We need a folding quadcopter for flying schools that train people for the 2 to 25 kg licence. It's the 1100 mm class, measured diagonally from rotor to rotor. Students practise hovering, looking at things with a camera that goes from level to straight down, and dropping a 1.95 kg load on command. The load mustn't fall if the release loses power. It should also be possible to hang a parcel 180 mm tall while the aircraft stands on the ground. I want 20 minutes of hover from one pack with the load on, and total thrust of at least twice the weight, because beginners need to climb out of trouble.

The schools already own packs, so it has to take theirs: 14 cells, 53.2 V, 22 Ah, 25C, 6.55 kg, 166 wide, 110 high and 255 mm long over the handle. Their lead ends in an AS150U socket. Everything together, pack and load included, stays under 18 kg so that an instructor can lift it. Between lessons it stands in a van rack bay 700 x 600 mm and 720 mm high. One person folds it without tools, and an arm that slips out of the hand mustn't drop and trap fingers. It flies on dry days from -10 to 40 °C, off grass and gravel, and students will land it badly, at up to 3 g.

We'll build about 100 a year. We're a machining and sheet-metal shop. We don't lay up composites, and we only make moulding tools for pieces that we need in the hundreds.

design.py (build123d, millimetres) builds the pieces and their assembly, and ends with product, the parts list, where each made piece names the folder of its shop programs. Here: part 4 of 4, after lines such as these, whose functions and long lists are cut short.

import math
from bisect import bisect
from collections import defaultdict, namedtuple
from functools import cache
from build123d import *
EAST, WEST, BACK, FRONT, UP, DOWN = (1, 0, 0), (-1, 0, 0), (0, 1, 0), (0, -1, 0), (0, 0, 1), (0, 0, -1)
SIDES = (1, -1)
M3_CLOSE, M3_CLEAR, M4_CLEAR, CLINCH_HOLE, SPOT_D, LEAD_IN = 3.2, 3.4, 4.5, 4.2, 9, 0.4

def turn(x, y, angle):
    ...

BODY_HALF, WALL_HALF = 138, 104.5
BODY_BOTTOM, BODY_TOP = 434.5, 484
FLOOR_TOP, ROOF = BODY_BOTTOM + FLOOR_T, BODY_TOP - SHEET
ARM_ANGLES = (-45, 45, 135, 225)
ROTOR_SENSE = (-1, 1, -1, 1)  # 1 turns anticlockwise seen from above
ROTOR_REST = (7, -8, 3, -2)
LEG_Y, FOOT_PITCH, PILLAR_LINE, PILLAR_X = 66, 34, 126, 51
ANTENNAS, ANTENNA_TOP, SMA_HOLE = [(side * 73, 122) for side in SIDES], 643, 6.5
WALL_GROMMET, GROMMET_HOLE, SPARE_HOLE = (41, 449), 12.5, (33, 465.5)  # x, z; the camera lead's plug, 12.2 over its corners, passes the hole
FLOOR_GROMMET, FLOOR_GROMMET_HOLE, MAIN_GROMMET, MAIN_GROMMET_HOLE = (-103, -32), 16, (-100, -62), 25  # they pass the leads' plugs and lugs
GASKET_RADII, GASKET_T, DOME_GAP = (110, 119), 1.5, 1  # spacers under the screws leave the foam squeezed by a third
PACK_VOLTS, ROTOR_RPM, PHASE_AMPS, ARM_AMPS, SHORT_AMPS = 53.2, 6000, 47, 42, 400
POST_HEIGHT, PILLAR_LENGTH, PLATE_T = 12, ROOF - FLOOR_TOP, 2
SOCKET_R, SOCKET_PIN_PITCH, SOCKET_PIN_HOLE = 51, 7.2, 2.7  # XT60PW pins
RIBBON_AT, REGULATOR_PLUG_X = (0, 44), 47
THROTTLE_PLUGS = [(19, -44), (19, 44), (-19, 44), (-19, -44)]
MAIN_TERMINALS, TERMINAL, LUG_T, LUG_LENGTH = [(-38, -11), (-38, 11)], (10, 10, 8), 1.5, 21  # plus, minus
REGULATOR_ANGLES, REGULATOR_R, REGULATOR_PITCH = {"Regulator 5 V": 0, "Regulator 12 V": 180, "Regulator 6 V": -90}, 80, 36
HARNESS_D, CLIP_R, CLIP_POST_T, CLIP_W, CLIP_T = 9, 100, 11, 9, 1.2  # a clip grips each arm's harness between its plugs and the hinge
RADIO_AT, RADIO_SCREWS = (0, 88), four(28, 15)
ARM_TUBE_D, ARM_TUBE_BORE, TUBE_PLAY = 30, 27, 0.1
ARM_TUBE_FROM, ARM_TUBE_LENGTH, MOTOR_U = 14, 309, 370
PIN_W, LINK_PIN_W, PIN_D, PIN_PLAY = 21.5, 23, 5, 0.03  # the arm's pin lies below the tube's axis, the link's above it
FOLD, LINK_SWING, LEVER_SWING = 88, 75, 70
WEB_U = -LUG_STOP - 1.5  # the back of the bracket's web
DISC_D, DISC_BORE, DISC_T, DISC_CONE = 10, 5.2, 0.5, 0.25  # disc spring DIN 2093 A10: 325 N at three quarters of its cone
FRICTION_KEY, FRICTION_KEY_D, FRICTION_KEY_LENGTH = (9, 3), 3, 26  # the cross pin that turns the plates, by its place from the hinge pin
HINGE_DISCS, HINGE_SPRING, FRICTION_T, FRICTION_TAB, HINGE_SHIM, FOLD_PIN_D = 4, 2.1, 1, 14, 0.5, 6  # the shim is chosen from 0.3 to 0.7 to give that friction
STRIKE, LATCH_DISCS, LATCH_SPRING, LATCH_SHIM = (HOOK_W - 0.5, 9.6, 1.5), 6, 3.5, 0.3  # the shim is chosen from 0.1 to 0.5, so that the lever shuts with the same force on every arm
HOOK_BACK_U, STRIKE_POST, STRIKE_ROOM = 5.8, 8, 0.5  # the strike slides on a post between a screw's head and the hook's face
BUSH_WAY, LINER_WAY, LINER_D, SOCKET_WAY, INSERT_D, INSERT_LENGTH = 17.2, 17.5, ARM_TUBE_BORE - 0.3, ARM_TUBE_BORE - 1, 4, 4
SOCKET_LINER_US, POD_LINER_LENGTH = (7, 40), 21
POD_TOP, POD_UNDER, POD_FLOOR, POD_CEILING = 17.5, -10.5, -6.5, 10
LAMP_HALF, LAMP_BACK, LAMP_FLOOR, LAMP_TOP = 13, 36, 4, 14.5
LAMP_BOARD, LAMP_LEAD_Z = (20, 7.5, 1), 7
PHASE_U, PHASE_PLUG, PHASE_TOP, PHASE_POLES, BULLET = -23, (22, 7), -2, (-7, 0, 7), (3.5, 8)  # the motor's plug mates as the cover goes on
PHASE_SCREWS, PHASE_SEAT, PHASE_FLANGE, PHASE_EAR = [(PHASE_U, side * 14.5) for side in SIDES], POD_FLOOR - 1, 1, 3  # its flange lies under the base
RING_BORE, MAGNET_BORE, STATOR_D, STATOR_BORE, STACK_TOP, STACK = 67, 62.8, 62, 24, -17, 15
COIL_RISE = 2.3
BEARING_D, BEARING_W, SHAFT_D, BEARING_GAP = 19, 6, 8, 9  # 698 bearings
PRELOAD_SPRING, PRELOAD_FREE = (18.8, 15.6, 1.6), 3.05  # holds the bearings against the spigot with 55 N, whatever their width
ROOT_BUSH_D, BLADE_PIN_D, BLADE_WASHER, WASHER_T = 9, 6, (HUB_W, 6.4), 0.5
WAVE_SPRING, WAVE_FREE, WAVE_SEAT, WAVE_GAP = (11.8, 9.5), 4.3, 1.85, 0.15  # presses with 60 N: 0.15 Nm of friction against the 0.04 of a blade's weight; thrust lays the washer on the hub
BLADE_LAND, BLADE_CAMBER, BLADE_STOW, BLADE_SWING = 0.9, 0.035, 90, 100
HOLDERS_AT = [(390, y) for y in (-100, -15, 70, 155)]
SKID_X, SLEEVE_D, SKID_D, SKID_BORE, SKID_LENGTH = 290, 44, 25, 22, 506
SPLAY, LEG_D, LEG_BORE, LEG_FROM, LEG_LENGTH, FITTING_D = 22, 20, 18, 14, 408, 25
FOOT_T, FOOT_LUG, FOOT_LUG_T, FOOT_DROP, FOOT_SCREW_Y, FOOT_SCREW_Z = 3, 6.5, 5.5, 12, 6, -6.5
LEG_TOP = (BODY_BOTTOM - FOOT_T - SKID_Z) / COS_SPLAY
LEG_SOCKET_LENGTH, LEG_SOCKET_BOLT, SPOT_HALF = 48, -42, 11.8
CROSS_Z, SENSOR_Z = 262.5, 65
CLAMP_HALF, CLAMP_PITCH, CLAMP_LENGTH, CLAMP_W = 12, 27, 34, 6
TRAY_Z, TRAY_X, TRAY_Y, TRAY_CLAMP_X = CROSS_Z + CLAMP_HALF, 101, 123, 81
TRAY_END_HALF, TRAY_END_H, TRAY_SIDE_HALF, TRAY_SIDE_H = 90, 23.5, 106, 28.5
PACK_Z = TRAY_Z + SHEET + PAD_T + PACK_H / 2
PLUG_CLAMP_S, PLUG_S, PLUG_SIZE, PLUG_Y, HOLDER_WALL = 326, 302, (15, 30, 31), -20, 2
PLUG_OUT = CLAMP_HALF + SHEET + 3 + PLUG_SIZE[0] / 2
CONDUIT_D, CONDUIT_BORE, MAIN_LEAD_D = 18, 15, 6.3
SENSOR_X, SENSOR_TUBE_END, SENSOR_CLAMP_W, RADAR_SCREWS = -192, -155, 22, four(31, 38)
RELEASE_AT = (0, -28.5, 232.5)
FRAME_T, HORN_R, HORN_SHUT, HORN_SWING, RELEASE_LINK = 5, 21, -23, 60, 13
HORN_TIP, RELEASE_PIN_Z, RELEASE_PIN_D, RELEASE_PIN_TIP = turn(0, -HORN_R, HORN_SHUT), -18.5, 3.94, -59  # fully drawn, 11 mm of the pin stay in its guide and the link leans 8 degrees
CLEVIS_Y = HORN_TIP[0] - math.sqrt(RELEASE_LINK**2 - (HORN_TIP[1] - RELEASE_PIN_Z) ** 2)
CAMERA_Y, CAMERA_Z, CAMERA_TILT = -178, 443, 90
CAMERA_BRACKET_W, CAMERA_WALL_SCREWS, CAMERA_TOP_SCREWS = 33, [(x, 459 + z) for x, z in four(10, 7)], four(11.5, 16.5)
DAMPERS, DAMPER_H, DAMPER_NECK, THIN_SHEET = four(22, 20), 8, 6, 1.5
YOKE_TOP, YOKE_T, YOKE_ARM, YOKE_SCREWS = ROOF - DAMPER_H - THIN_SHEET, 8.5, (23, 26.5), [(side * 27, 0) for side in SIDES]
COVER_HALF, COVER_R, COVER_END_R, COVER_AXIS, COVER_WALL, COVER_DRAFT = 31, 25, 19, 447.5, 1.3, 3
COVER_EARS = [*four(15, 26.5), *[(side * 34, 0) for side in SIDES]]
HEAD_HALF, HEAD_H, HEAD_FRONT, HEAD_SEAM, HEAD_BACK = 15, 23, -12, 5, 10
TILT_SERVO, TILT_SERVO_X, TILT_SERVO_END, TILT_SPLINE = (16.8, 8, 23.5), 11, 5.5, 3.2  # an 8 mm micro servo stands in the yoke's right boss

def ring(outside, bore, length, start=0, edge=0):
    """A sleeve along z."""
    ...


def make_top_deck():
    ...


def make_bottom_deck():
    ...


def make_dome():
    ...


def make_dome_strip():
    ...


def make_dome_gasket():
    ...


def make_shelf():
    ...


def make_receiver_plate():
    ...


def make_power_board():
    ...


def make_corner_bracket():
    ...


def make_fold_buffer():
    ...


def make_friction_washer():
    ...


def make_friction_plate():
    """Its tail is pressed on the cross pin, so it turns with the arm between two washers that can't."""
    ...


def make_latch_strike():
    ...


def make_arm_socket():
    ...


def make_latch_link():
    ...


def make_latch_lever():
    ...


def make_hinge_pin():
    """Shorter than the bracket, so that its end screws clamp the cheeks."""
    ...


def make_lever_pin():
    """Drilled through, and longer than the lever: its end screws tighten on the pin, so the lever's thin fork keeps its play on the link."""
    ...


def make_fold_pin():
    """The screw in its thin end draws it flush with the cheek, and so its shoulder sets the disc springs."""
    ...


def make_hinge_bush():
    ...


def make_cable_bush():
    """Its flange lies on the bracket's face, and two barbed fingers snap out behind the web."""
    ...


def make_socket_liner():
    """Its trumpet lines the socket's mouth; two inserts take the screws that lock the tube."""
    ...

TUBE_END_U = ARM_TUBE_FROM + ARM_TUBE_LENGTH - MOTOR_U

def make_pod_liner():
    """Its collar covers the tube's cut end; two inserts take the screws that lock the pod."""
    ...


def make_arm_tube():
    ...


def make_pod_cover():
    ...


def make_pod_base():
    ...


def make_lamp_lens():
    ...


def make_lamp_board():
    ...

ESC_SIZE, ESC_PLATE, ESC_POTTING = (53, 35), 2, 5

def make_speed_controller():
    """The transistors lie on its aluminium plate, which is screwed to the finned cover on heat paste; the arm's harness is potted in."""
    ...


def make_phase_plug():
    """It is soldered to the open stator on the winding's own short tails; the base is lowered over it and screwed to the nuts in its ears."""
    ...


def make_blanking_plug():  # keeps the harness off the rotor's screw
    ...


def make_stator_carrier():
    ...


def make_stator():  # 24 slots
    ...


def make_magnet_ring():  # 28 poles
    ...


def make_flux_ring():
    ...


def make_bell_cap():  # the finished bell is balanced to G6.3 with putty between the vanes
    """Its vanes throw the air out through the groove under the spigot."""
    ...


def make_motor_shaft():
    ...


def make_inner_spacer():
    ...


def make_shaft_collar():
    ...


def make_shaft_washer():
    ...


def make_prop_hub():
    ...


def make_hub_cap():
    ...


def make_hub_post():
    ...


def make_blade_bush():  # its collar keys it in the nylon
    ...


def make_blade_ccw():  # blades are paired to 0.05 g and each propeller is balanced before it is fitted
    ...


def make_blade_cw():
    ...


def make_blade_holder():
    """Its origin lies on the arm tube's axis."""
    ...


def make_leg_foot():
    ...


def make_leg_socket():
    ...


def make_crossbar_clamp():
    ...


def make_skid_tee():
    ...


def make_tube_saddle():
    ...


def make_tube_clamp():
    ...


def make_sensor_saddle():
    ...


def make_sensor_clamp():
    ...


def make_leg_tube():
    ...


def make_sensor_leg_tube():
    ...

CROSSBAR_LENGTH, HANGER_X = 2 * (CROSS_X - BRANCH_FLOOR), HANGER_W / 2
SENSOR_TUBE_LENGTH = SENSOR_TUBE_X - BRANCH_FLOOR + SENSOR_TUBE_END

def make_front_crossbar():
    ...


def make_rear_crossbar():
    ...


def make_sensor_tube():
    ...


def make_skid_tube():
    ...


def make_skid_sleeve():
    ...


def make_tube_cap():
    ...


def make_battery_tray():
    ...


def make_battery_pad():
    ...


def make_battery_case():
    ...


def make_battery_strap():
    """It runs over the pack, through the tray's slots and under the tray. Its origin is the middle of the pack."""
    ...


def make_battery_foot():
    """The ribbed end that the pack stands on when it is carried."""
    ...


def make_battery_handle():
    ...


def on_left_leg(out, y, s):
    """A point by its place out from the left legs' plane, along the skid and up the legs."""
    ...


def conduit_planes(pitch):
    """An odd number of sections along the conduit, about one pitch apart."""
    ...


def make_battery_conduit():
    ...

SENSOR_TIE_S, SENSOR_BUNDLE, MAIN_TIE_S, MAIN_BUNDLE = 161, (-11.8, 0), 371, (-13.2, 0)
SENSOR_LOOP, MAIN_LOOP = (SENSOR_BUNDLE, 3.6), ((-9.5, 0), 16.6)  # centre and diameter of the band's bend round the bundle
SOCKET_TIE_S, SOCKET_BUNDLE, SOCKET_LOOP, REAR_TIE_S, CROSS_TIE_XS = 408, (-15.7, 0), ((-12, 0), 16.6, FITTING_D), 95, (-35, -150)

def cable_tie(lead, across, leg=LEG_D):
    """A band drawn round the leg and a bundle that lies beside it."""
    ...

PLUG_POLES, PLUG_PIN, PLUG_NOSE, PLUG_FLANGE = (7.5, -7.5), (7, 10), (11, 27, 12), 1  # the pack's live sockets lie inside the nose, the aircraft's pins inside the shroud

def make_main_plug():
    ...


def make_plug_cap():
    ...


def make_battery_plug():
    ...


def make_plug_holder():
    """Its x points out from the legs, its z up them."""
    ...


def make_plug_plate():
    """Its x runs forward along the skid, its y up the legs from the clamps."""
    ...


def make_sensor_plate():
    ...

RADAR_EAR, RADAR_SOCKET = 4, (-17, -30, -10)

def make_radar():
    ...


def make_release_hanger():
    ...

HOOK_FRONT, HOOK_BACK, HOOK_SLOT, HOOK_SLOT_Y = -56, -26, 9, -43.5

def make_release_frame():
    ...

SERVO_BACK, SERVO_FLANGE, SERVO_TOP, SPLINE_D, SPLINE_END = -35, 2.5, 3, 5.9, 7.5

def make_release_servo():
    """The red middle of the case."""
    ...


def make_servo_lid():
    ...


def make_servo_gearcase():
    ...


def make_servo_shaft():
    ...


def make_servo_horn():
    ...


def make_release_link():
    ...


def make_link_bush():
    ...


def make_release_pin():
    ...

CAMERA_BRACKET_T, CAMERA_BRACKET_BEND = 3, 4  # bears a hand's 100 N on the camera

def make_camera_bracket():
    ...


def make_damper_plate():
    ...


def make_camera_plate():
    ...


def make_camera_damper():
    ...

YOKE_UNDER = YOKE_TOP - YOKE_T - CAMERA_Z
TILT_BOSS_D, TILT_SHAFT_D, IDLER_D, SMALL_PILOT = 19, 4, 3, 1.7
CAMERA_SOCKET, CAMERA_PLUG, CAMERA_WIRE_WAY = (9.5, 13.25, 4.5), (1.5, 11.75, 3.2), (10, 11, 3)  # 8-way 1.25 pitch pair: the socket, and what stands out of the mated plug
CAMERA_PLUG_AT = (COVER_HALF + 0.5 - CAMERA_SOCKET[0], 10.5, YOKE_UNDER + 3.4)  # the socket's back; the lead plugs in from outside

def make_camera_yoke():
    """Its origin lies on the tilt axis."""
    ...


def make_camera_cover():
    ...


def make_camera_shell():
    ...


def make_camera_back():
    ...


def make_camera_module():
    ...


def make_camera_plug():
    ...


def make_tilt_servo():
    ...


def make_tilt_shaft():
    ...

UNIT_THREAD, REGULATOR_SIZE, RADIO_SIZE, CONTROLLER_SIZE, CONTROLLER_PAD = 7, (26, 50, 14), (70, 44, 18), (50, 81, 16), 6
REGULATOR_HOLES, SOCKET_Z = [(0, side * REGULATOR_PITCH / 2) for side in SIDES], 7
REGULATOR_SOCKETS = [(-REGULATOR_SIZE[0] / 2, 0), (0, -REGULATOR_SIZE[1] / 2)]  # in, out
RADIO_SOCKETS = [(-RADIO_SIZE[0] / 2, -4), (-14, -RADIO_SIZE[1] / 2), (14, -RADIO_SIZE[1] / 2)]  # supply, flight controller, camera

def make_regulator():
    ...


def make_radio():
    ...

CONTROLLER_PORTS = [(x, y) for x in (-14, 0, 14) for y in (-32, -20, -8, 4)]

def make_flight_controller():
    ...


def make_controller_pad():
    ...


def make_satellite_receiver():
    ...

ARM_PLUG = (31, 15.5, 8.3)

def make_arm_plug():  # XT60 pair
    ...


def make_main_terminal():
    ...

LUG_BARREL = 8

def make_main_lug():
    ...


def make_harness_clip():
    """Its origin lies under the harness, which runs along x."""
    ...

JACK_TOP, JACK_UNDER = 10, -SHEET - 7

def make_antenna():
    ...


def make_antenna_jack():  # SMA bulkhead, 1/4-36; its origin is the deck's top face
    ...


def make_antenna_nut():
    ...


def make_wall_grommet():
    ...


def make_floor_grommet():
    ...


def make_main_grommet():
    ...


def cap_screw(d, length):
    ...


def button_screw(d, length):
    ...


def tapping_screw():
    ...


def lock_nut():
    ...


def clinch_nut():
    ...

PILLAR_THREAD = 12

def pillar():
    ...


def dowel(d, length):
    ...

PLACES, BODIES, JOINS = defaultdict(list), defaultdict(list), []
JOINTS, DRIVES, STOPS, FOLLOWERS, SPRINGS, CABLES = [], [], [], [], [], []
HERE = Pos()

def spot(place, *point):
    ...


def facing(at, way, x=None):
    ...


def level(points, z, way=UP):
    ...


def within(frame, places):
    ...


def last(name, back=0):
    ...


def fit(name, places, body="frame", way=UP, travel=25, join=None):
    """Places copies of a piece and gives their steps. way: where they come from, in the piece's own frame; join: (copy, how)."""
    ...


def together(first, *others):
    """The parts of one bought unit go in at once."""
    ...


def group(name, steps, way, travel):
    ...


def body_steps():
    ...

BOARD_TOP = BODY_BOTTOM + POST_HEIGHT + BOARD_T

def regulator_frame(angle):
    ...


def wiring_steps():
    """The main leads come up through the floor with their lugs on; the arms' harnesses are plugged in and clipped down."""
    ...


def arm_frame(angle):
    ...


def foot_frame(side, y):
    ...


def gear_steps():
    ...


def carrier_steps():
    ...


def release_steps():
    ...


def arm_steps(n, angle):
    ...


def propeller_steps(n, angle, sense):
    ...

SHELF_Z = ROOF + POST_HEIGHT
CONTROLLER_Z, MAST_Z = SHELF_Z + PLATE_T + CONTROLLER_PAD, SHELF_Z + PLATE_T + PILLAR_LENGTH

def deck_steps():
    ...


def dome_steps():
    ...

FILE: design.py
def camera_steps():
    top, axis = Pos(0, CAMERA_Y, ROOF), Pos(0, CAMERA_Y, CAMERA_Z)
    bracket = fit("Camera bracket", top)
    bracket += fit("Clinch nut", within(top, level(CAMERA_TOP_SCREWS, -CAMERA_BRACKET_T, DOWN)), join=(last("Camera bracket"), "press"))
    steps = group("camera bracket", bracket, FRONT, 20) + fit("Button screw M3x8", [facing((x, -BODY_HALF - CAMERA_BRACKET_T, z), FRONT) for x, z in CAMERA_WALL_SCREWS])
    head = fit("Camera shell", axis, "camera")
    shell = last("Camera shell")
    head += fit("Camera module", axis, "camera", BACK, join=(shell, "glue")) + fit("Camera back", axis, "camera", BACK, join=(shell, "glue"))
    head += together(fit("Tilt servo", axis, way=EAST), fit("Tilt shaft", axis, "camera", join=(shell, "glue")))
    unit = fit("Camera yoke", axis) + fit("Camera plug", axis * Pos(CAMERA_PLUG_AT), way=EAST, join=(last("Camera yoke"), "glue")) + group("camera head", head, DOWN, 35)
    JOINS.append([last("Tilt servo"), last("Camera yoke"), "glue"])
    unit += fit("Tilt pin", axis * facing((-YOKE_ARM[1], 0, 0), EAST), way=DOWN, join=(last("Camera yoke"), "glue"))
    unit += fit("Camera cover", Pos(0, CAMERA_Y, COVER_AXIS), way=DOWN, travel=45)
    unit += fit("Tapping screw", within(Pos(0, CAMERA_Y), level(COVER_EARS, YOKE_TOP - YOKE_T - COVER_WALL, DOWN)))
    plate = fit("Camera plate", Pos(0, CAMERA_Y, YOKE_TOP))
    plate += fit("Camera damper", within(top, level(DAMPERS, -DAMPER_H / 2)), join=(last("Camera plate"), "snap"))
    unit += group("camera plate", plate, UP, 15) + fit("Tapping screw", within(Pos(0, CAMERA_Y), level(YOKE_SCREWS, YOKE_TOP + THIN_SHEET)))
    unit += fit("Damper plate", top)
    JOINS.extend([last("Camera damper", k), last("Damper plate"), "snap"] for k in range(len(DAMPERS)))
    JOINTS.append({"name": "camera tilt", "type": "hinge", "on": "frame", "moves": "camera", "at": [0, CAMERA_Y, CAMERA_Z], "axis": list(EAST), "range": [0, CAMERA_TILT]})
    DRIVES.append({"joint": "camera tilt", "by": ["Tilt servo-1", "Tilt shaft-1"], "rated": 0.08, "peak": 0.2, "speed": 120})
    return steps + group("camera", unit, FRONT, 70) + fit("Cap screw M3x6", within(top, level(CAMERA_TOP_SCREWS, THIN_SHEET)))


def battery_steps():
    pack = Pos(0, 0, PACK_Z)
    step, = together(fit("Battery case", pack), *[fit(name, pack, join=(last("Battery case"), "glue")) for name in ("Battery foot", "Battery handle")])  # sold fixed to the case
    JOINS.extend([last("Battery case"), last("Battery pad", k), "rests"] for k in range(2))
    plug = PLACES["Main plug"][0] * Pos(0, PLUG_SIZE[1], 0)
    # The plug is held by its sprung contacts and pulls out by hand; the limp conduit sits in the pack's gland and comes away with the pack
    lead = together(fit("Battery plug", plug, way=BACK, travel=14, join=(last("Main plug"), "press")), fit("Battery conduit", HERE, join=(last("Battery case"), "glue")))
    fit("Battery strap", pack)
    JOINS.extend([last("Battery strap"), last(name), "tie"] for name in ("Battery case", "Battery tray"))
    return [{"put": step["put"], "path": [[0, 0, TRAY_END_H], [0, 280, 0]]}, {"put": [last("Battery strap")], "in_place": "tied"}] + lead


def cable(d, finish, *runs):
    """runs: (body, frame, points). The lead leaves each point toward its neighbours."""
    points = [(body, Vector(spot(frame, *p))) for body, frame, some in runs for p in some]
    ways = [(points[min(k + 1, len(points) - 1)][1] - p).normalized() + (p - points[max(k - 1, 0)][1]).normalized() if 0 < k < len(points) - 1
            else points[min(k + 1, len(points) - 1)][1] - points[max(k - 1, 0)][1] for k, (_, p) in enumerate(points)]
    CABLES.append({"d": d, "finish": finish, "through": [[body, [round(v, 2) for v in p], [round(v, 3) for v in way.normalized()]] for (body, p), way in zip(points, ways)]})


def lay_cables():
    def fixed(d, finish, *points):
        cable(d, finish, ("frame", HERE, points))

    plug_z, ports = BOARD_TOP + ARM_PLUG[2] / 2, [(x, y, CONTROLLER_Z + CONTROLLER_SIZE[2] - 4) for x, y in CONTROLLER_PORTS]
    for n, angle in enumerate(ARM_ANGLES, 1):
        frame, arm, mouth = arm_frame(angle), f"arm {n}", SOCKET_R + ARM_PLUG[0] - 3
        pod = frame * Pos(MOTOR_U, 0, 0)
        slack = [(62 + 20 * k, *turn(0, -8.8, -90 * k)) for k in range(12)]  # a loose coil in the tube pays out 47 mm; the fold takes 33
        clip = [(CLIP_R + way * CLIP_W / 2, 0, BODY_BOTTOM + POST_HEIGHT + CLIP_T + HARNESS_D / 2) for way in (-1, 1)]
        braid = [("frame", Rot(0, 0, angle), [*clip, (126, 0, 456), (150, 0, 461)]), ("frame", frame, [(WEB_U, 0, 0)]),
                 (arm, frame, [(18, 0, 0), (SOCKET_LINER_US[1], 0, -2), *slack]), (arm, pod, [(TUBE_END_U - POD_LINER_LENGTH, 2, 0), (TUBE_END_U, 0, 1.5), (-ESC_SIZE[0] / 2, 0, 4)])]
        cable(HARNESS_D, "black rubber", ("frame", Rot(0, 0, angle), [(mouth, 0, plug_z)]), *braid)
        x, y = THROTTLE_PLUGS[n - 1]
        cable(2, "white rubber", ("frame", HERE, [(x, y, BOARD_TOP), (1.1 * x, y, BOARD_TOP + 14)]), ("frame", Rot(0, 0, angle), [(mouth - 4, 0, plug_z + 11), (mouth + 8, 0, plug_z + 3)]), *braid)
        for t, finish in zip(PHASE_POLES, ("red rubber", "yellow rubber", "blue rubber")):
            cable(3.5, finish, (arm, pod, [(PHASE_U, t, POD_UNDER - PHASE_FLANGE), (PHASE_U, t, STACK_TOP + COIL_RISE)]))
        cable(2, "black rubber", (arm, pod, [(ESC_SIZE[0] / 2, 0, LAMP_LEAD_Z), (LAMP_BACK, 0, LAMP_LEAD_Z)]))
    mouth, lug_z = PLUG_Y - PLUG_SIZE[1] / 2 - 1, BOARD_TOP + TERMINAL[2] + LUG_BARREL / 2 - 0.5
    for pole, (x, y), finish, side in zip(PLUG_POLES, MAIN_TERMINALS, ("red rubber", "black rubber"), SIDES):
        gx, gy = MAIN_GROMMET[0], MAIN_GROMMET[1] + side * 4
        fixed(MAIN_LEAD_D, finish, *[plane.origin + plane.y_dir * side * (MAIN_LEAD_D / 2 + 0.05) for plane in conduit_planes(20)])
        fixed(MAIN_LEAD_D, finish, on_left_leg(PLUG_OUT, mouth, PLUG_S + pole), on_left_leg(PLUG_OUT, mouth - 16, PLUG_S + pole), on_left_leg(17, -80, 296 + pole), on_left_leg(-5, -91, 298 + 0.6 * pole),
              on_left_leg(-24 + 0.5 * pole, -79, 322), *[on_left_leg(MAIN_BUNDLE[0], side * 3.3 - LEG_Y, MAIN_TIE_S + s) for s in (-6, 6)],
              *[on_left_leg(SOCKET_BUNDLE[0], side * 3.3 - LEG_Y, s) for s in (LEG_TOP - LEG_SOCKET_LENGTH, SOCKET_TIE_S)],
              (gx - 1, gy, BODY_BOTTOM - 6), (gx + 1, gy, FLOOR_TOP + 8),
              (gx + 6 - side * 4, gy + 16 - side * 4, 471), (x - 50 + side * 4, y - 9, 468), (x - LUG_LENGTH - 8, y, lug_z), (x - LUG_LENGTH, y, lug_z))
    gx, gy = FLOOR_GROMMET

    def to_controller(port, x):
        return [(x, -20, 474), (x, -15, SHELF_Z + 4), (x * 0.8, port[1] - 3, CONTROLLER_Z + 24), (port[0] + math.copysign(4, x), port[1] - 2, port[2] + 16), port]

    def to_pins(x):
        return [(x, 57, SHELF_Z), (x, 53, CONTROLLER_Z + 6), (x, CONTROLLER_SIZE[1] / 2 - 6, CONTROLLER_Z + 8)]

    def regulator(name, *points):
        return [spot(regulator_frame(REGULATOR_ANGLES[name]), x, y, SOCKET_Z) for x, y in points]

    supply, link, video = [(RADIO_AT[0] + x, RADIO_AT[1] + y, FLOOR_TOP + SOCKET_Z) for x, y in RADIO_SOCKETS]
    fixed(3, "black rubber", *[(SENSOR_X + x, y, SENSOR_Z + z) for x, y, z in ((*RADAR_SOCKET[:2], RADAR_SOCKET[2] + CLAMP_HALF), (-17, -42, 3), (-18, -52, 13), (-24, -62, 38), (-30, -66, 66))],
          *[on_left_leg(SENSOR_BUNDLE[0], -LEG_Y, SENSOR_TIE_S + s) for s in (-5, 5)], on_left_leg(-14, -65, 205), on_left_leg(-11, -53, 238), on_left_leg(0, -45, 262),
          on_left_leg(-4, -46, 290), on_left_leg(-6, -46, 340), on_left_leg(-10, -48, 400), (gx - 1.7, gy, BODY_BOTTOM - 10), (gx - 1.7, gy, FLOOR_TOP + 12), (-85, -28, 456), *to_controller(ports[0], -57))
    inner, outer = [(x, -LEG_Y - SENSOR_BUNDLE[0], CROSS_Z) for x in CROSS_TIE_XS]
    fixed(3, "black rubber", (SERVO_BACK + 3, RELEASE_AT[1] + 10, RELEASE_AT[2]), (SERVO_BACK + 3, RELEASE_AT[1] + 22, RELEASE_AT[2] + 8), (-24, -14, 256), (-14, -36, CROSS_Z), (-20, -51, CROSS_Z),
          inner, (-52, -53, CROSS_Z), (-TRAY_CLAMP_X, -46.5, CROSS_Z), (-110, -48, CROSS_Z), outer, (outer[0] - 13, -46, CROSS_Z + 14),
          on_left_leg(-14, -44, 300), on_left_leg(-12, -44, 400), (gx + 1.7, gy, BODY_BOTTOM - 10), (gx + 1.7, gy, FLOOR_TOP + 10), (-98, -10, 455), (-80, 28, 466), (-34, 56, 474), *to_pins(-16))
    (wx, wz), (px, py, pz), camera, fork = WALL_GROMMET, CAMERA_PLUG_AT, Pos(0, CAMERA_Y, CAMERA_Z), (30, 30, 470)
    lead = [spot(camera, px + CAMERA_SOCKET[0] + CAMERA_PLUG[0], py, pz), spot(camera, wx + 2, py + 6, pz - 3), (wx + 2, -BODY_HALF - 12, wz + 2), (wx, -BODY_HALF, wz), (wx, -BODY_HALF + 12, wz), (34, -95, 468), (40, -20, 474), fork]
    fixed(4, "black rubber", *lead, (video[0], video[1] - 9, video[2] + 8), video)
    fixed(2, "black rubber", *lead, (10, 54, 478), *to_pins(8))  # the tilt servo's three cores leave the camera lead's sleeve
    cable(1.5, "black rubber", ("camera", camera, [(0, 1.5, 0), (0, HEAD_BACK + 1, 0)]), ("frame", camera, [(1, 18, 8), (4, 13, 20), (px - 7, py + 2, pz), (px, py + 2, pz)]))
    for y, finish in ((-1.1, "red rubber"), (0, "black rubber"), (1.1, "white rubber")):
        cable(1, finish, ("frame", camera, [(15, y, TILT_SERVO[2] - TILT_SERVO_END), (15 - y, y + 3, YOKE_UNDER + 2), (px - 4, py - 3 + y, pz), (px, py - 3 + y, pz)]))
    for (x, y), side in zip(ANTENNAS, SIDES):
        fixed(2.5, "black rubber", (side * RADIO_SIZE[0] / 2, RADIO_AT[1] + 12, FLOOR_TOP + 9), (side * 52, RADIO_AT[1] + 14, FLOOR_TOP + 10), (x, y - 2, 460), (x, y, BODY_TOP + JACK_UNDER))
    inlet, outlet = REGULATOR_SOCKETS
    for name, angle in REGULATOR_ANGLES.items():
        fixed(3, "red rubber", *[(*turn(REGULATOR_PLUG_X + r, 0, angle), BOARD_TOP + z) for r, z in ((0, 0), (2, 12), (11, 7))], *regulator(name, inlet))
    five, twelve, six = [regulator(name, outlet, (0, outlet[1] - 8)) for name in REGULATOR_ANGLES]
    fixed(3, "red rubber", *five, (72, -34, 462), *to_controller(ports[8], 57))
    fixed(3, "red rubber", *twelve, (-70, 52, 442), (-52, 80, 442), supply)
    fixed(3, "red rubber", *six, (-30, -62, 466), (-4, -20, 476), (4, 30, 478), (15, 52, 482), *to_pins(16))
    fixed(4, "grey rubber", (*RIBBON_AT, BOARD_TOP), (0, 46, 470), *to_pins(0))
    fixed(3, "grey rubber", link, (link[0], link[1] - 9, link[2] + 10), *to_pins(-8))
    fixed(3, "black rubber", (0, 0, MAST_Z + PLATE_T), (0, 3, MAST_Z - 12), ports[7])


def assemble():
    steps = body_steps() + group("landing gear", gear_steps() + release_steps() + carrier_steps(), DOWN, 40)
    for side in SIDES:
        steps += fit("Cap screw M4x16", [foot_frame(side, y) * facing((FOOT_LUG + FOOT_LUG_T, i * FOOT_SCREW_Y, FOOT_SCREW_Z), EAST) for y in (-LEG_Y, LEG_Y) for i in SIDES])
    for n, angle in enumerate(ARM_ANGLES, 1):
        steps += arm_steps(n, angle)
    steps += wiring_steps() + deck_steps() + camera_steps() + dome_steps()
    for n, (angle, sense) in enumerate(zip(ARM_ANGLES, ROTOR_SENSE), 1):
        steps += propeller_steps(n, angle, sense)
    steps += battery_steps() + fit("Blade holder", level(HOLDERS_AT, 0))
    lay_cables()
    return steps


def copies(name, piece):
    return [place * piece for place in PLACES[name]]


def made(folder, material, finish):
    return {"folder": folder, "material": material, "finish": finish}


def bought(name, finish, grams, material=None, threads=()):
    return {"bought": name, "finish": finish, "grams": grams, **({"material": material} if material else {}), **({"threads": list(threads)} if threads else {})}


def thread(d, pitch, start, way, length, male=False):
    return {"male": male, "d": d, "pitch": pitch, "from": list(start), "to": list(Vector(start) + Vector(way) * length)}


def carbon(outside, bore, length, more=""):
    """Carbon tube is bought cut and drilled: the shop does not lay up composites."""
    return bought(f"roll-wrapped carbon fibre tube {outside} x {bore}, ground to h9, {length:.0f} long{more}", "#2b2a29 plastic", round(1.55e-3 * math.pi / 4 * (outside**2 - bore**2) * length), "carbon fibre")


if __name__ == "__main__":
    ORDER = assemble()
    assembly = Compound(children=[
        *copies("Bottom deck", make_bottom_deck()),  # Bottom deck
        *copies("Top deck", make_top_deck()),  # Top deck
        *copies("Dome", make_dome()),  # Dome
        *copies("Dome strip", make_dome_strip()),  # Dome strip
        *copies("Dome gasket", make_dome_gasket()),  # Dome gasket
        *copies("Shelf", make_shelf()),  # Shelf
        *copies("Receiver plate", make_receiver_plate()),  # Receiver plate
        *copies("Power board", make_power_board()),  # Power board
        *copies("Controller pad", make_controller_pad()),  # Controller pad
        *copies("Corner bracket", make_corner_bracket()),  # Corner bracket
        *copies("Arm socket", make_arm_socket()),  # Arm socket
        *copies("Latch link", make_latch_link()),  # Latch link
        *copies("Latch lever", make_latch_lever()),  # Latch lever
        *copies("Latch strike", make_latch_strike()),  # Latch strike
        *copies("Friction washer", make_friction_washer()),  # Friction washer
        *copies("Friction plate", make_friction_plate()),  # Friction plate
        *copies("Fold buffer", make_fold_buffer()),  # Fold buffer
        *copies("Fold pin", make_fold_pin()),  # Fold pin
        *copies("Hinge pin", make_hinge_pin()),  # Hinge pin
        *copies("Lever pin", make_lever_pin()),  # Lever pin
        *copies("Hinge bush", make_hinge_bush()),  # Hinge bush
        *copies("Cable bush", make_cable_bush()),  # Cable bush
        *copies("Socket liner", make_socket_liner()),  # Socket liner
        *copies("Pod liner", make_pod_liner()),  # Pod liner
        *copies("Pod cover", make_pod_cover()),  # Pod cover
        *copies("Pod base", make_pod_base()),  # Pod base
        *copies("Lamp lens", make_lamp_lens()),  # Lamp lens
        *copies("Lamp board", make_lamp_board()),  # Lamp board
        *copies("Stator carrier", make_stator_carrier()),  # Stator carrier
        *copies("Flux ring", make_flux_ring()),  # Flux ring
        *copies("Bell cap", make_bell_cap()),  # Bell cap
        *copies("Motor shaft", make_motor_shaft()),  # Motor shaft
        *copies("Inner spacer", make_inner_spacer()),  # Inner spacer
        *copies("Shaft collar", make_shaft_collar()),  # Shaft collar
        *copies("Shaft washer", make_shaft_washer()),  # Shaft washer
        *copies("Prop hub", make_prop_hub()),  # Prop hub
        *copies("Hub cap", make_hub_cap()),  # Hub cap
        *copies("Hub post", make_hub_post()),  # Hub post
        *copies("Blade CCW", make_blade_ccw()),  # Blade CCW
        *copies("Blade CW", make_blade_cw()),  # Blade CW
        *copies("Blade bush", make_blade_bush()),  # Blade bush
        *copies("Blade holder", make_blade_holder()),  # Blade holder
        *copies("Leg foot", make_leg_foot()),  # Leg foot
        *copies("Leg socket", make_leg_socket()),  # Leg socket
        *copies("Crossbar clamp", make_crossbar_clamp()),  # Crossbar clamp
        *copies("Skid tee", make_skid_tee()),  # Skid tee
        *copies("Tube saddle", make_tube_saddle()),  # Tube saddle
        *copies("Tube clamp", make_tube_clamp()),  # Tube clamp
        *copies("Sensor saddle", make_sensor_saddle()),  # Sensor saddle
        *copies("Sensor clamp", make_sensor_clamp()),  # Sensor clamp
        *copies("Front sleeve", make_skid_sleeve()),  # Front sleeve
        *copies("Rear sleeve", make_skid_sleeve()),  # Rear sleeve
        *copies("Battery tray", make_battery_tray()),  # Battery tray
        *copies("Plug plate", make_plug_plate()),  # Plug plate
        *copies("Plug holder", make_plug_holder()),  # Plug holder
        *copies("Sensor plate", make_sensor_plate()),  # Sensor plate
        *copies("Release hanger", make_release_hanger()),  # Release hanger
        *copies("Release frame", make_release_frame()),  # Release frame
        *copies("Release link", make_release_link()),  # Release link
        *copies("Release pin", make_release_pin()),  # Release pin
        *copies("Link bush", make_link_bush()),  # Link bush
        *copies("Camera bracket", make_camera_bracket()),  # Camera bracket
        *copies("Damper plate", make_damper_plate()),  # Damper plate
        *copies("Camera plate", make_camera_plate()),  # Camera plate

        *copies("Camera yoke", make_camera_yoke()),  # Camera yoke
        *copies("Camera cover", make_camera_cover()),  # Camera cover
        *copies("Camera shell", make_camera_shell()),  # Camera shell
        *copies("Camera back", make_camera_back()),  # Camera back
        *copies("Arm tube", make_arm_tube()),  # Arm tube
        *copies("Leg tube", make_leg_tube()),  # Leg tube
        *copies("Sensor leg tube", make_sensor_leg_tube()),  # Sensor leg tube
        *copies("Front crossbar", make_front_crossbar()),  # Front crossbar
        *copies("Rear crossbar", make_rear_crossbar()),  # Rear crossbar
        *copies("Sensor tube", make_sensor_tube()),  # Sensor tube
        *copies("Skid tube", make_skid_tube()),  # Skid tube
        *copies("Tube cap", make_tube_cap()),  # Tube cap
        *copies("Stator", make_stator()),  # Stator
        *copies("Magnet ring", make_magnet_ring()),  # Magnet ring
        *copies("Speed controller", make_speed_controller()),  # Speed controller
        *copies("Battery case", make_battery_case()),  # Battery case
        *copies("Battery foot", make_battery_foot()),  # Battery foot
        *copies("Battery handle", make_battery_handle()),  # Battery handle
        *copies("Battery pad", make_battery_pad()),  # Battery pad
        *copies("Battery strap", make_battery_strap()),  # Battery strap
        *copies("Battery conduit", make_battery_conduit()),  # Battery conduit
        *copies("Battery plug", make_battery_plug()),  # Battery plug
        *copies("Main plug", make_main_plug()),  # Main plug
        *copies("Plug cap", make_plug_cap()),  # Plug cap
        *copies("Arm plug", make_arm_plug()),  # Arm plug
        *copies("Main terminal", make_main_terminal()),  # Main terminal
        *copies("Main lug", make_main_lug()),  # Main lug
        *copies("Regulator 5 V", make_regulator()),  # Regulator 5 V
        *copies("Regulator 12 V", make_regulator()),  # Regulator 12 V
        *copies("Regulator 6 V", make_regulator()),  # Regulator 6 V
        *copies("Radio", make_radio()),  # Radio
        *copies("Flight controller", make_flight_controller()),  # Flight controller
        *copies("Satellite receiver", make_satellite_receiver()),  # Satellite receiver
        *copies("Radar", make_radar()),  # Radar
        *copies("Antenna", make_antenna()),  # Antenna
        *copies("Antenna jack", make_antenna_jack()),  # Antenna jack
        *copies("Antenna nut", make_antenna_nut()),  # Antenna nut
        *copies("Servo gearcase", make_servo_gearcase()),  # Servo gearcase
        *copies("Release servo", make_release_servo()),  # Release servo
        *copies("Servo lid", make_servo_lid()),  # Servo lid
        *copies("Servo shaft", make_servo_shaft()),  # Servo shaft
        *copies("Servo horn", make_servo_horn()),  # Servo horn
        *copies("Tilt servo", make_tilt_servo()),  # Tilt servo
        *copies("Tilt shaft", make_tilt_shaft()),  # Tilt shaft
        *copies("Camera module", make_camera_module()),  # Camera module
        *copies("Camera plug", make_camera_plug()),  # Camera plug
        *copies("Sensor lead tie", cable_tie(*SENSOR_LOOP)),  # Sensor lead tie
        *copies("Main lead tie", cable_tie(*MAIN_LOOP)),  # Main lead tie
        *copies("Socket tie", cable_tie(*SOCKET_LOOP)),  # Socket tie
        *copies("Harness clip", make_harness_clip()),  # Harness clip
        *copies("Phase plug", make_phase_plug()),  # Phase plug
        *copies("Blanking plug", make_blanking_plug()),  # Blanking plug
        *copies("Camera damper", make_camera_damper()),  # Camera damper
        *copies("Dome spacer", ring(7, 3.2, DOME_GAP)),  # Dome spacer
        *copies("Wall grommet", make_wall_grommet()),  # Wall grommet
        *copies("Floor grommet", make_floor_grommet()),  # Floor grommet
        *copies("Main grommet", make_main_grommet()),  # Main grommet
        *copies("Pillar", pillar()),  # Pillar
        *copies("Bearing outer ring", ring(BEARING_D, 12, BEARING_W, edge=0.3)),  # Bearing outer ring
        *copies("Bearing inner ring", ring(11.5, SHAFT_D, BEARING_W)),  # Bearing inner ring
        *copies("Blade pin", dowel(BLADE_PIN_D, 18)),  # Blade pin
        *copies("Tilt pin", dowel(IDLER_D, 16)),  # Tilt pin
        *copies("Friction pin", dowel(FRICTION_KEY_D, FRICTION_KEY_LENGTH)),  # Friction pin
        *copies("Blade washer", ring(*BLADE_WASHER, WASHER_T)),  # Blade washer
        *copies("Wave spring", ring(*WAVE_SPRING, WAVE_SEAT + WAVE_GAP)),  # Wave spring
        *copies("Preload spring", ring(*PRELOAD_SPRING)),  # Preload spring
        *copies("Latch spring", ring(DISC_D, DISC_BORE, LATCH_SPRING)),  # Latch spring
        *copies("Hinge spring", ring(DISC_D, DISC_BORE, HINGE_SPRING)),  # Hinge spring
        *copies("Latch shim", ring(DISC_D, PIN_D + 0.1, LATCH_SHIM)),  # Latch shim
        *copies("Hinge shim", ring(DISC_D, PIN_D + 0.1, HINGE_SHIM)),  # Hinge shim
        *copies("Standoff", ring(CLINCH_HOLE, 3, POST_HEIGHT)),  # Standoff
        *copies("Strike post", ring(CLINCH_HOLE, 3, STRIKE_POST)),  # Strike post
        *copies("Insert M3", ring(INSERT_D, 3, INSERT_LENGTH, -INSERT_LENGTH)),  # Insert M3
        *copies("Clinch nut", clinch_nut()),  # Clinch nut
        *copies("Lock nut M3", lock_nut()),  # Lock nut M3
        *copies("Washer M3", ring(7, 3.2, 0.5)),  # Washer M3
        *copies("Tapping screw", tapping_screw()),  # Tapping screw
        *copies("Cap screw M3x6", cap_screw(3, 6)),  # Cap screw M3x6
        *copies("Cap screw M3x8", cap_screw(3, 8)),  # Cap screw M3x8
        *copies("Cap screw M3x10", cap_screw(3, 10)),  # Cap screw M3x10
        *copies("Cap screw M3x12", cap_screw(3, 12)),  # Cap screw M3x12
        *copies("Cap screw M3x16", cap_screw(3, 16)),  # Cap screw M3x16
        *copies("Cap screw M3x18", cap_screw(3, 18)),  # Cap screw M3x18
        *copies("Cap screw M4x16", cap_screw(4, 16)),  # Cap screw M4x16
        *copies("Button screw M3x5", button_screw(3, 5)),  # Button screw M3x5
        *copies("Button screw M3x6", button_screw(3, 6)),  # Button screw M3x6
        *copies("Button screw M3x8", button_screw(3, 8)),  # Button screw M3x8
        *copies("Button screw M3x10", button_screw(3, 10)),  # Button screw M3x10
        *copies("Button screw M3x12", button_screw(3, 12)),  # Button screw M3x12
        *copies("Button screw M3x18", button_screw(3, 18)),  # Button screw M3x18
        *copies("Button screw M3x30", button_screw(3, 30)),  # Button screw M3x30
        *copies("Button screw M4x8", button_screw(4, 8)),  # Button screw M4x8
        *copies("Button screw M4x10", button_screw(4, 10)),  # Button screw M4x10
        *copies("Button screw M5x8", button_screw(5, 8)),  # Button screw M5x8
    ])

    BLACK, BLUE, RED = "#1c1c1e anodised aluminium", "#063f86 anodised aluminium", "#d8321e anodised aluminium"
    AL, AL_HARD, AL_SHEET, STAINLESS, PIN_STEEL = "aluminium 6061-T6", "aluminium 7075-T6", "aluminium 5052-H32", "stainless steel 303", "stainless steel 420"
    PACK = f"smart lithium polymer flight battery pack 14S {PACK_VOLTS} V 22 Ah 25C with protection board and thermistor; in flight it only warns, and opens on a short circuit over {SHORT_AMPS} A"
    SERVO, DISCS = "standard servo 40 x 20, 1.8 Nm at 6 V", f"zinc-plated disc springs DIN 2093 A10 ({DISC_D} x {DISC_BORE} x {DISC_T})"
    MOTOR = "frameless outrunner motor 6215, 24 slots and 28 poles, 150 rpm/V, 63 V 2000 W"
    TILT, PLUG, LEAD = "metal-geared micro servo 23.5 x 8 x 16.8, 0.2 Nm at 6 V", "AS150U anti-spark panel plug 150 A with shrouded pins", "8 AWG lead in corrugated conduit with shrouded AS150U socket"
    product = {
        "name": "Folding 1100 mm training quadcopter",
        "yearly": 100,
        "pieces": {
            "Bottom deck": made("bottom_deck", AL, BLUE),
            "Top deck": made("top_deck", AL_SHEET, BLUE),
            "Dome": made("dome", "ASA", "#0448c8 plastic"),
            "Dome strip": made("dome_strip", AL_SHEET, BLUE),
            "Dome gasket": made("dome_gasket", "foam", "black foam"),  # self-adhesive closed-cell EPDM sponge
            "Shelf": made("shelf", "phenolic laminate", "black plastic"),
            "Receiver plate": made("receiver_plate", "phenolic laminate", "black plastic"),
            "Power board": made("power_board", "FR4", "green plastic"),
            "Controller pad": made("controller_pad", "foam", "grey foam"),
            "Corner bracket": made("corner_bracket", AL, BLACK),
            "Arm socket": made("arm_socket", AL, BLACK),
            "Latch link": made("latch_link", AL_HARD, BLACK),
            "Latch lever": made("latch_lever", AL_HARD, RED),
            "Latch strike": made("latch_strike", "stainless spring steel 301", "stainless steel"),
            "Friction washer": made("friction_washer", "stainless spring steel 301", "stainless steel"),
            "Friction plate": made("friction_plate", "phosphor bronze", "bronze"),
            "Fold buffer": made("fold_buffer", "rubber NBR", "black rubber"),
            "Fold pin": made("fold_pin", PIN_STEEL, "stainless steel"),
            "Hinge pin": made("hinge_pin", PIN_STEEL, "stainless steel"),
            "Lever pin": made("lever_pin", PIN_STEEL, "stainless steel"),
            "Hinge bush": made("hinge_bush", "phosphor bronze", "bronze"),
            "Cable bush": made("cable_bush", "PA12", "black plastic"),
            "Socket liner": made("socket_liner", "PA12", "black plastic"),
            "Pod liner": made("pod_liner", "PA12", "black plastic"),
            "Pod cover": made("pod_cover", AL, BLACK),
            "Pod base": made("pod_base", AL, BLACK),
            "Lamp lens": made("lamp_lens", "PC", "#f0d078 plastic"),
            "Lamp board": made("lamp_board", "FR4", "white plastic"),
            "Stator carrier": made("stator_carrier", AL, "aluminium"),
            "Flux ring": made("flux_ring", "mild steel S235", "black paint"),
            "Bell cap": made("bell_cap", AL, BLACK),
            "Motor shaft": made("motor_shaft", STAINLESS, "stainless steel"),
            "Inner spacer": made("inner_spacer", STAINLESS, "stainless steel"),
            "Shaft collar": made("shaft_collar", STAINLESS, "stainless steel"),
            "Shaft washer": made("shaft_washer", STAINLESS, "stainless steel"),
            "Prop hub": made("prop_hub", AL_HARD, BLACK),
            "Hub cap": made("hub_cap", AL_HARD, BLACK),
            "Hub post": made("hub_post", STAINLESS, "stainless steel"),
            "Blade CCW": made("blade_ccw", "PA6-GF30", "#2a2a2b plastic"),
            "Blade CW": made("blade_cw", "PA6-GF30", "#2a2a2b plastic"),
            "Blade bush": made("blade_bush", "phosphor bronze", "bronze"),
            "Blade holder": made("blade_holder", "foam", "#2e2d2c foam"),
            "Leg foot": made("leg_foot", AL, BLACK),
            "Leg socket": made("leg_socket", AL, BLACK),
            "Crossbar clamp": made("crossbar_clamp", AL, BLACK),
            "Skid tee": made("skid_tee", AL, BLACK),
            "Tube saddle": made("tube_saddle", AL, BLACK),
            "Tube clamp": made("tube_clamp", AL, BLACK),
            "Sensor saddle": made("sensor_saddle", AL, BLACK),
            "Sensor clamp": made("sensor_clamp", AL, BLACK),
            "Front sleeve": made("skid_sleeve", "foam", "#e0281e foam"),
            "Rear sleeve": made("skid_sleeve", "foam", "black foam"),
            "Battery tray": made("battery_tray", AL_SHEET, BLACK),
            "Plug plate": made("plug_plate", AL_SHEET, BLACK),
            "Plug holder": made("plug_holder", "PA12", "black plastic"),
            "Sensor plate": made("sensor_plate", AL_SHEET, BLACK),
            "Release hanger": made("release_hanger", AL, BLACK),
            "Release frame": made("release_frame", AL, "aluminium"),
            "Release link": made("release_link", "stainless steel 304", "stainless steel"),
            "Release pin": made("release_pin", STAINLESS, "stainless steel"),
            "Link bush": made("link_bush", "brass C360", "brass"),
            "Camera bracket": made("camera_bracket", AL_SHEET, BLACK),
            "Damper plate": made("damper_plate", AL_SHEET, BLACK),
            "Camera plate": made("camera_plate", AL_SHEET, BLACK),
            "Camera yoke": made("camera_yoke", "PA12", "black plastic"),
            "Camera cover": made("camera_cover", "PC", "clear"),
            "Camera shell": made("camera_shell", "PA12", "dark grey plastic"),
            "Camera back": made("camera_back", "PA12", "dark grey plastic"),
            "Arm tube": carbon(ARM_TUBE_D, ARM_TUBE_BORE, ARM_TUBE_LENGTH),
            "Leg tube": carbon(LEG_D, LEG_BORE, LEG_LENGTH),
            "Sensor leg tube": carbon(LEG_D, LEG_BORE, LEG_LENGTH, " with a hole for the sensor arm"),
            "Front crossbar": carbon(LEG_D, LEG_BORE, CROSSBAR_LENGTH, " with a hole for the release"),
            "Rear crossbar": carbon(LEG_D, LEG_BORE, CROSSBAR_LENGTH),
            "Sensor tube": carbon(LEG_D, LEG_BORE, SENSOR_TUBE_LENGTH),
            "Skid tube": carbon(SKID_D, SKID_BORE, SKID_LENGTH),
            "Tube cap": bought("rubber end cap for 20 mm tube", "black rubber", 2, "rubber"),
            "Stator": bought(MOTOR, "copper", 235),
            "Magnet ring": bought(MOTOR, "nickel", 42),
            "Speed controller": bought(f"potted 14S brushless speed controller 80 A on an aluminium plate, 100 V transistors, with 12 V lamp output, limited to {ROTOR_RPM} rpm and {PHASE_AMPS} A", "dark green plastic", 50),
            "Battery case": bought(PACK, "#d4d2cc plastic", 6350),
            "Battery foot": bought(PACK, "#232325 plastic", 180),
            "Battery handle": bought(PACK, "black rubber", 20),
            "Battery pad": bought("self-adhesive non-slip rubber pad 146 x 40 x 3", "black rubber", 20, "rubber EPDM"),
            "Battery strap": bought("polyester strap 50 x 800 with cam buckle, 2500 N", "#c9c7c2 fabric", 55, "fabric"),
            "Battery conduit": bought(LEAD, "black plastic", 70, "PA6"),
            "Battery plug": bought(LEAD, "black plastic", 25),
            "Main plug": bought(PLUG, "#e8b818 plastic", 25),
            "Plug cap": bought(PLUG, "black plastic", 2),
            "Arm plug": bought("XT60PW board socket with its plug, 60 A", "#e8b818 plastic", 9),
            "Main terminal": bought("solder-in M5 screw terminal 10 x 10, 16 pins, 160 A", "brass", 6, "brass C360", [thread(5, 0.8, (0, 0, 0), UP, TERMINAL[2])]),
            "Main lug": bought("tinned copper ring lug M5 for 8 AWG", "nickel", 4, "copper"),
            "Regulator 5 V": bought("step-down regulator 100 V to 5 V 5 A", "aluminium", 40, threads=[thread(3, 0.5, (x, y, 0), UP, UNIT_THREAD) for x, y in REGULATOR_HOLES]),
            "Regulator 12 V": bought("step-down regulator 100 V to 12 V 3 A", "aluminium", 40, threads=[thread(3, 0.5, (x, y, 0), UP, UNIT_THREAD) for x, y in REGULATOR_HOLES]),
            "Regulator 6 V": bought("step-down regulator 100 V to 6 V 5 A", "aluminium", 40, threads=[thread(3, 0.5, (x, y, 0), UP, UNIT_THREAD) for x, y in REGULATOR_HOLES]),
            "Radio": bought("2.4 GHz control and video radio unit 12 V 4 W", "dark grey paint", 75, threads=[thread(3, 0.5, (x, y, 0), UP, UNIT_THREAD) for x, y in RADIO_SCREWS]),
            "Flight controller": bought("cased flight controller 5 V 2.5 W with gyros, barometer and an isolated 10 A servo rail", "black plastic", 60),
            "Satellite receiver": bought("satellite receiver with compass 5 V 0.5 W", "white plastic", 45),
            "Radar": bought("24 GHz radar height sensor 5 V 1.5 W", "#4a4a49 plastic", 95),
            "Antenna": bought("2.4 GHz blade antenna with SMA plug", "#2c2c2d plastic", 16, threads=[thread(6.35, 0.706, (0, 0, 0), UP, JACK_TOP - 1)]),
            "Antenna jack": bought("SMA bulkhead jack", "brass", 4, threads=[thread(6.35, 0.706, (0, 0, JACK_TOP), DOWN, JACK_TOP + 1, True)]),
            "Antenna nut": bought("nut 1/4-36 for SMA bulkheads", "brass", 0.5, threads=[thread(6.35, 0.706, (0, 0, 0), UP, 2)]),
            "Servo gearcase": bought(SERVO, "black plastic", 24),
            "Release servo": bought(SERVO, "#d8281e paint", 28),
            "Servo lid": bought(SERVO, "black plastic", 5),
            "Servo shaft": bought(SERVO, "steel", 3, threads=[thread(3, 0.5, (SPLINE_END, 0, 0), WEST, 7)]),
            "Servo horn": bought("aluminium servo horn, 25 teeth", "#0a9fd8 anodised aluminium", 3, "aluminium 6061-T6"),
            "Tilt servo": bought(TILT, "dark grey paint", 7),
            "Tilt shaft": bought(TILT, "steel", 1),
            "Camera module": bought("1080p camera module with lens 12 V 1 W", "black plastic", 8),
            "Camera plug": bought("keyed 8-way wire-to-wire plug pair, 1.25 pitch, 1 A", "black plastic", 0.6),
            "Sensor lead tie": bought("cable tie 2.5 x 100", "black plastic", 0.3, "PA6"),
            "Main lead tie": bought("cable tie 2.5 x 140", "black plastic", 0.4, "PA6"),
            "Socket tie": bought("cable tie 2.5 x 160", "black plastic", 0.4, "PA6"),
            "Harness clip": bought("nylon P-clip for 9 mm cable", "black plastic", 0.7, "PA6"),
            "Phase plug": bought("three-pole panel plug with 3.5 mm bullets and two M3 nuts in its flange, 60 A", "#e8b818 plastic", 5,
                                 threads=[thread(3, 0.5, (u, t, POD_UNDER), DOWN, PHASE_EAR) for u, t in PHASE_SCREWS]),
            "Blanking plug": bought("rubber blanking plug for a 16 mm hole", "black rubber", 0.6, "rubber EPDM"),
            "Camera damper": bought("rubber damping ball for 6 mm holes", "black rubber", 0.8, "silicone"),
            "Dome spacer": bought("nylon washer 7 x 3.2 x 1", "black plastic", 0.04, "PA6"),
            "Wall grommet": bought(f"split grommet {GROMMET_HOLE} x 6", "black rubber", 0.8, "rubber EPDM"),
            "Floor grommet": bought("grommet 16 x 12", "black rubber", 1.1, "rubber EPDM"),
            "Main grommet": bought("grommet 25 x 19", "black rubber", 2.3, "rubber EPDM"),
            "Pillar": bought("hexagon pillar M3 x 45, tapped at both ends", "aluminium", 3, "aluminium 6061-T6", [thread(3, 0.5, (0, 0, 0), UP, PILLAR_THREAD), thread(3, 0.5, (0, 0, PILLAR_LENGTH), DOWN, PILLAR_THREAD)]),
            "Bearing outer ring": {"bought": "BEARING 698"},
            "Bearing inner ring": {"bought": "BEARING 698"},
            "Blade pin": {"bought": "ISO2338 6x18", "finish": "stainless steel"},
            "Tilt pin": {"bought": "ISO2338 3x16", "finish": "stainless steel"},
            "Friction pin": {"bought": "ISO2338 3x26", "finish": "stainless steel"},
            "Blade washer": bought("nylon washer 18 x 6.4 x 0.5", "black plastic", 0.1, "PA6"),
            "Wave spring": bought(f"crest-to-crest wave spring for a 12 mm bore, three turns, free height {WAVE_FREE}, 25 N/mm", "stainless steel", 0.25, "stainless spring steel 301"),
            "Preload spring": bought(f"bearing preload wave spring for a 19 mm bore, free height {PRELOAD_FREE}, 38 N/mm", "stainless steel", 0.2, "stainless spring steel 301"),
            "Latch spring": bought(f"{LATCH_DISCS} {DISCS} in series, free height {LATCH_DISCS * (DISC_T + DISC_CONE)}, 300 N/mm", "zinc steel", 1.4, "spring steel"),
            "Hinge spring": bought(f"{HINGE_DISCS} {DISCS} nested, free height {HINGE_DISCS * DISC_T + DISC_CONE}, 7100 N/mm", "zinc steel", 0.9, "spring steel"),
            "Latch shim": bought(f"shim washer DIN 988 {PIN_D} x {DISC_D} x {LATCH_SHIM}", "stainless steel", 0.14, "stainless spring steel 301"),
            "Hinge shim": bought(f"shim washer DIN 988 {PIN_D} x {DISC_D} x {HINGE_SHIM}", "stainless steel", 0.23, "stainless spring steel 301"),
            "Standoff": {"bought": "STANDOFF M3x12", "finish": "stainless steel"},
            "Strike post": {"bought": "STANDOFF M3x8", "finish": "stainless steel"},
            "Insert M3": {"bought": "INSERT M3x4", "finish": "brass"},
            "Clinch nut": {"bought": "CLINCH M3", "finish": "stainless steel"},
            "Lock nut M3": {"bought": "ISO10511 M3", "finish": "stainless steel"},
            "Washer M3": {"bought": "ISO7089 M3", "finish": "stainless steel"},
            "Tapping screw": {"bought": "TAPPING 2.2x6.5", "finish": "stainless steel"},
            "Cap screw M3x6": {"bought": "ISO4762 M3x6", "finish": "stainless steel"},
            "Cap screw M3x8": {"bought": "ISO4762 M3x8", "finish": "stainless steel"},
            "Cap screw M3x10": {"bought": "ISO4762 M3x10", "finish": "stainless steel"},
            "Cap screw M3x12": {"bought": "ISO4762 M3x12", "finish": "stainless steel"},
            "Cap screw M3x16": {"bought": "ISO4762 M3x16", "finish": "stainless steel"},
            "Cap screw M3x18": {"bought": "ISO4762 M3x18", "finish": "stainless steel"},
            "Cap screw M4x16": {"bought": "ISO4762 M4x16", "finish": "stainless steel"},
            "Button screw M3x5": {"bought": "ISO7380 M3x5", "finish": "stainless steel"},
            "Button screw M3x6": {"bought": "ISO7380 M3x6", "finish": "stainless steel"},
            "Button screw M3x8": {"bought": "ISO7380 M3x8", "finish": "stainless steel"},
            "Button screw M3x10": {"bought": "ISO7380 M3x10", "finish": "stainless steel"},
            "Button screw M3x12": {"bought": "ISO7380 M3x12", "finish": "stainless steel"},
            "Button screw M3x18": {"bought": "ISO7380 M3x18", "finish": "stainless steel"},
            "Button screw M3x30": {"bought": "ISO7380 M3x30", "finish": "stainless steel"},
            "Button screw M4x8": {"bought": "ISO7380 M4x8", "finish": "stainless steel"},
            "Button screw M4x10": {"bought": "ISO7380 M4x10", "finish": "stainless steel"},
            "Button screw M5x8": {"bought": "ISO7380 M5x8", "finish": "stainless steel"},
        },
        "bodies": dict(BODIES),
        "joins": JOINS,  # besides these, thread locker holds each screw that has no lock nut
        "joints": JOINTS,
        "stops": STOPS,
        "followers": FOLLOWERS,
        "springs": SPRINGS,
        "loops": [{"between": ["release link", "release pin"], "at": spot(Pos(*RELEASE_AT), 4, CLEVIS_Y, RELEASE_PIN_Z), "axis": list(EAST)}],
        "drives": DRIVES,
        "beside": [f"Blade holder-{n}" for n in range(1, 5)],
        "tools": [{"on": "Release frame-1", "at": spot(Pos(*RELEASE_AT), 0, HOOK_SLOT_Y, RELEASE_PIN_Z), "payload_kg": 1.95}],
        "balances": True,
        # 53.2 V (60.9 V full), 35 A in hover, 100 A lasting, 170 A with all four drives at their limit: pack (25C, 550 A), anti-spark plug, two 8 AWG leads with lugs, power board (laid out for 170 A) and its shunts.
        #   In flight the pack never opens for overload, heat or low voltage: its lamps warn, as the flight controller does from the board's current and voltage. Only a short circuit over 400 A opens it.
        #   The flight controller ramps the throttle over 0.2 s and caps the sum of its four commands at 140 A before it sends them; the shunts only trim that cap. Pulling the plug stops everything.
        #   A suppressor on the board holds surges under 97 V; speed controllers, regulators and capacitors bear 100 V.
        # 53.2 V, 9 A in hover and 42 A at 3 Nm and 6000 rpm an arm: 60 A XT60 plug, clipped harness (12 AWG pair, signal pair), 80 A speed controller, 60 A phase plug, stator (47 A).
        #   Each speed controller governs speed: full throttle is 6000 rpm at any charge. It also holds the phases to 47 A and its supply to 42 A, by taking back its duty and not by cutting out.
        # 12 V, 20 mA a pod: from its speed controller to the lamp board.
        # 5 V, 5 A, own fuse: regulator to the flight controller, and through its ports to the satellite receiver and the radar.
        # 6 V, 5 A, own fuse: regulator to the isolated servo rail, and from there to the release servo (3 A stalled) and, through the camera lead, the tilt servo (0.6 A).
        # 12 V, 3 A, own fuse: regulator to the radio, and through the camera lead to the camera.
        # Signals: one ribbon takes four throttle lines to the power board and brings back current and voltage; the radio's disarm command stops the motors.
        "cables": CABLES,
        "order": ORDER,
        "show": [
            {"move": {f"rotor {n}": 1440 * sense for n, sense in enumerate(ROTOR_SENSE, 1)}, "seconds": 1.2, "steady": True},
            {"move": {**{f"rotor {n}": 2880 * sense for n, sense in enumerate(ROTOR_SENSE, 1)}, "camera tilt": CAMERA_TILT, "release": HORN_SWING}, "seconds": 1.2, "steady": True},
            {"move": {**{f"rotor {n}": 3600 * sense - ROTOR_REST[n - 1] for n, sense in enumerate(ROTOR_SENSE, 1)}, "camera tilt": 0, "release": 0}, "seconds": 0.8, "steady": True},
            {"move": {joint: at for n in range(1, 5) for joint, at in ((f"blade {n}a", BLADE_STOW), (f"blade {n}b", -BLADE_STOW), (f"lever {n}", LEVER_SWING))}, "seconds": 1},
            {"move": {f"link {n}": LINK_SWING for n in range(1, 5)}, "seconds": 0.5},
            {"move": {f"fold {n}": FOLD for n in range(1, 5)}, "seconds": 1.5},
        ],
        "carries": [{"on": ["Release pin-1"], "newtons": 20}],
        "spec": {"grams": 14050, "size": [None, None, ANTENNA_TOP], "volts": PACK_VOLTS, "watts": 2200,
                 "loads": [{"on": f"Pod base-{n}", "newtons": 115, "way": list(UP), "at": spot(arm_frame(angle), MOTOR_U, 0, POD_UNDER)} for n, angle in enumerate(ARM_ANGLES, 1)]},
    }
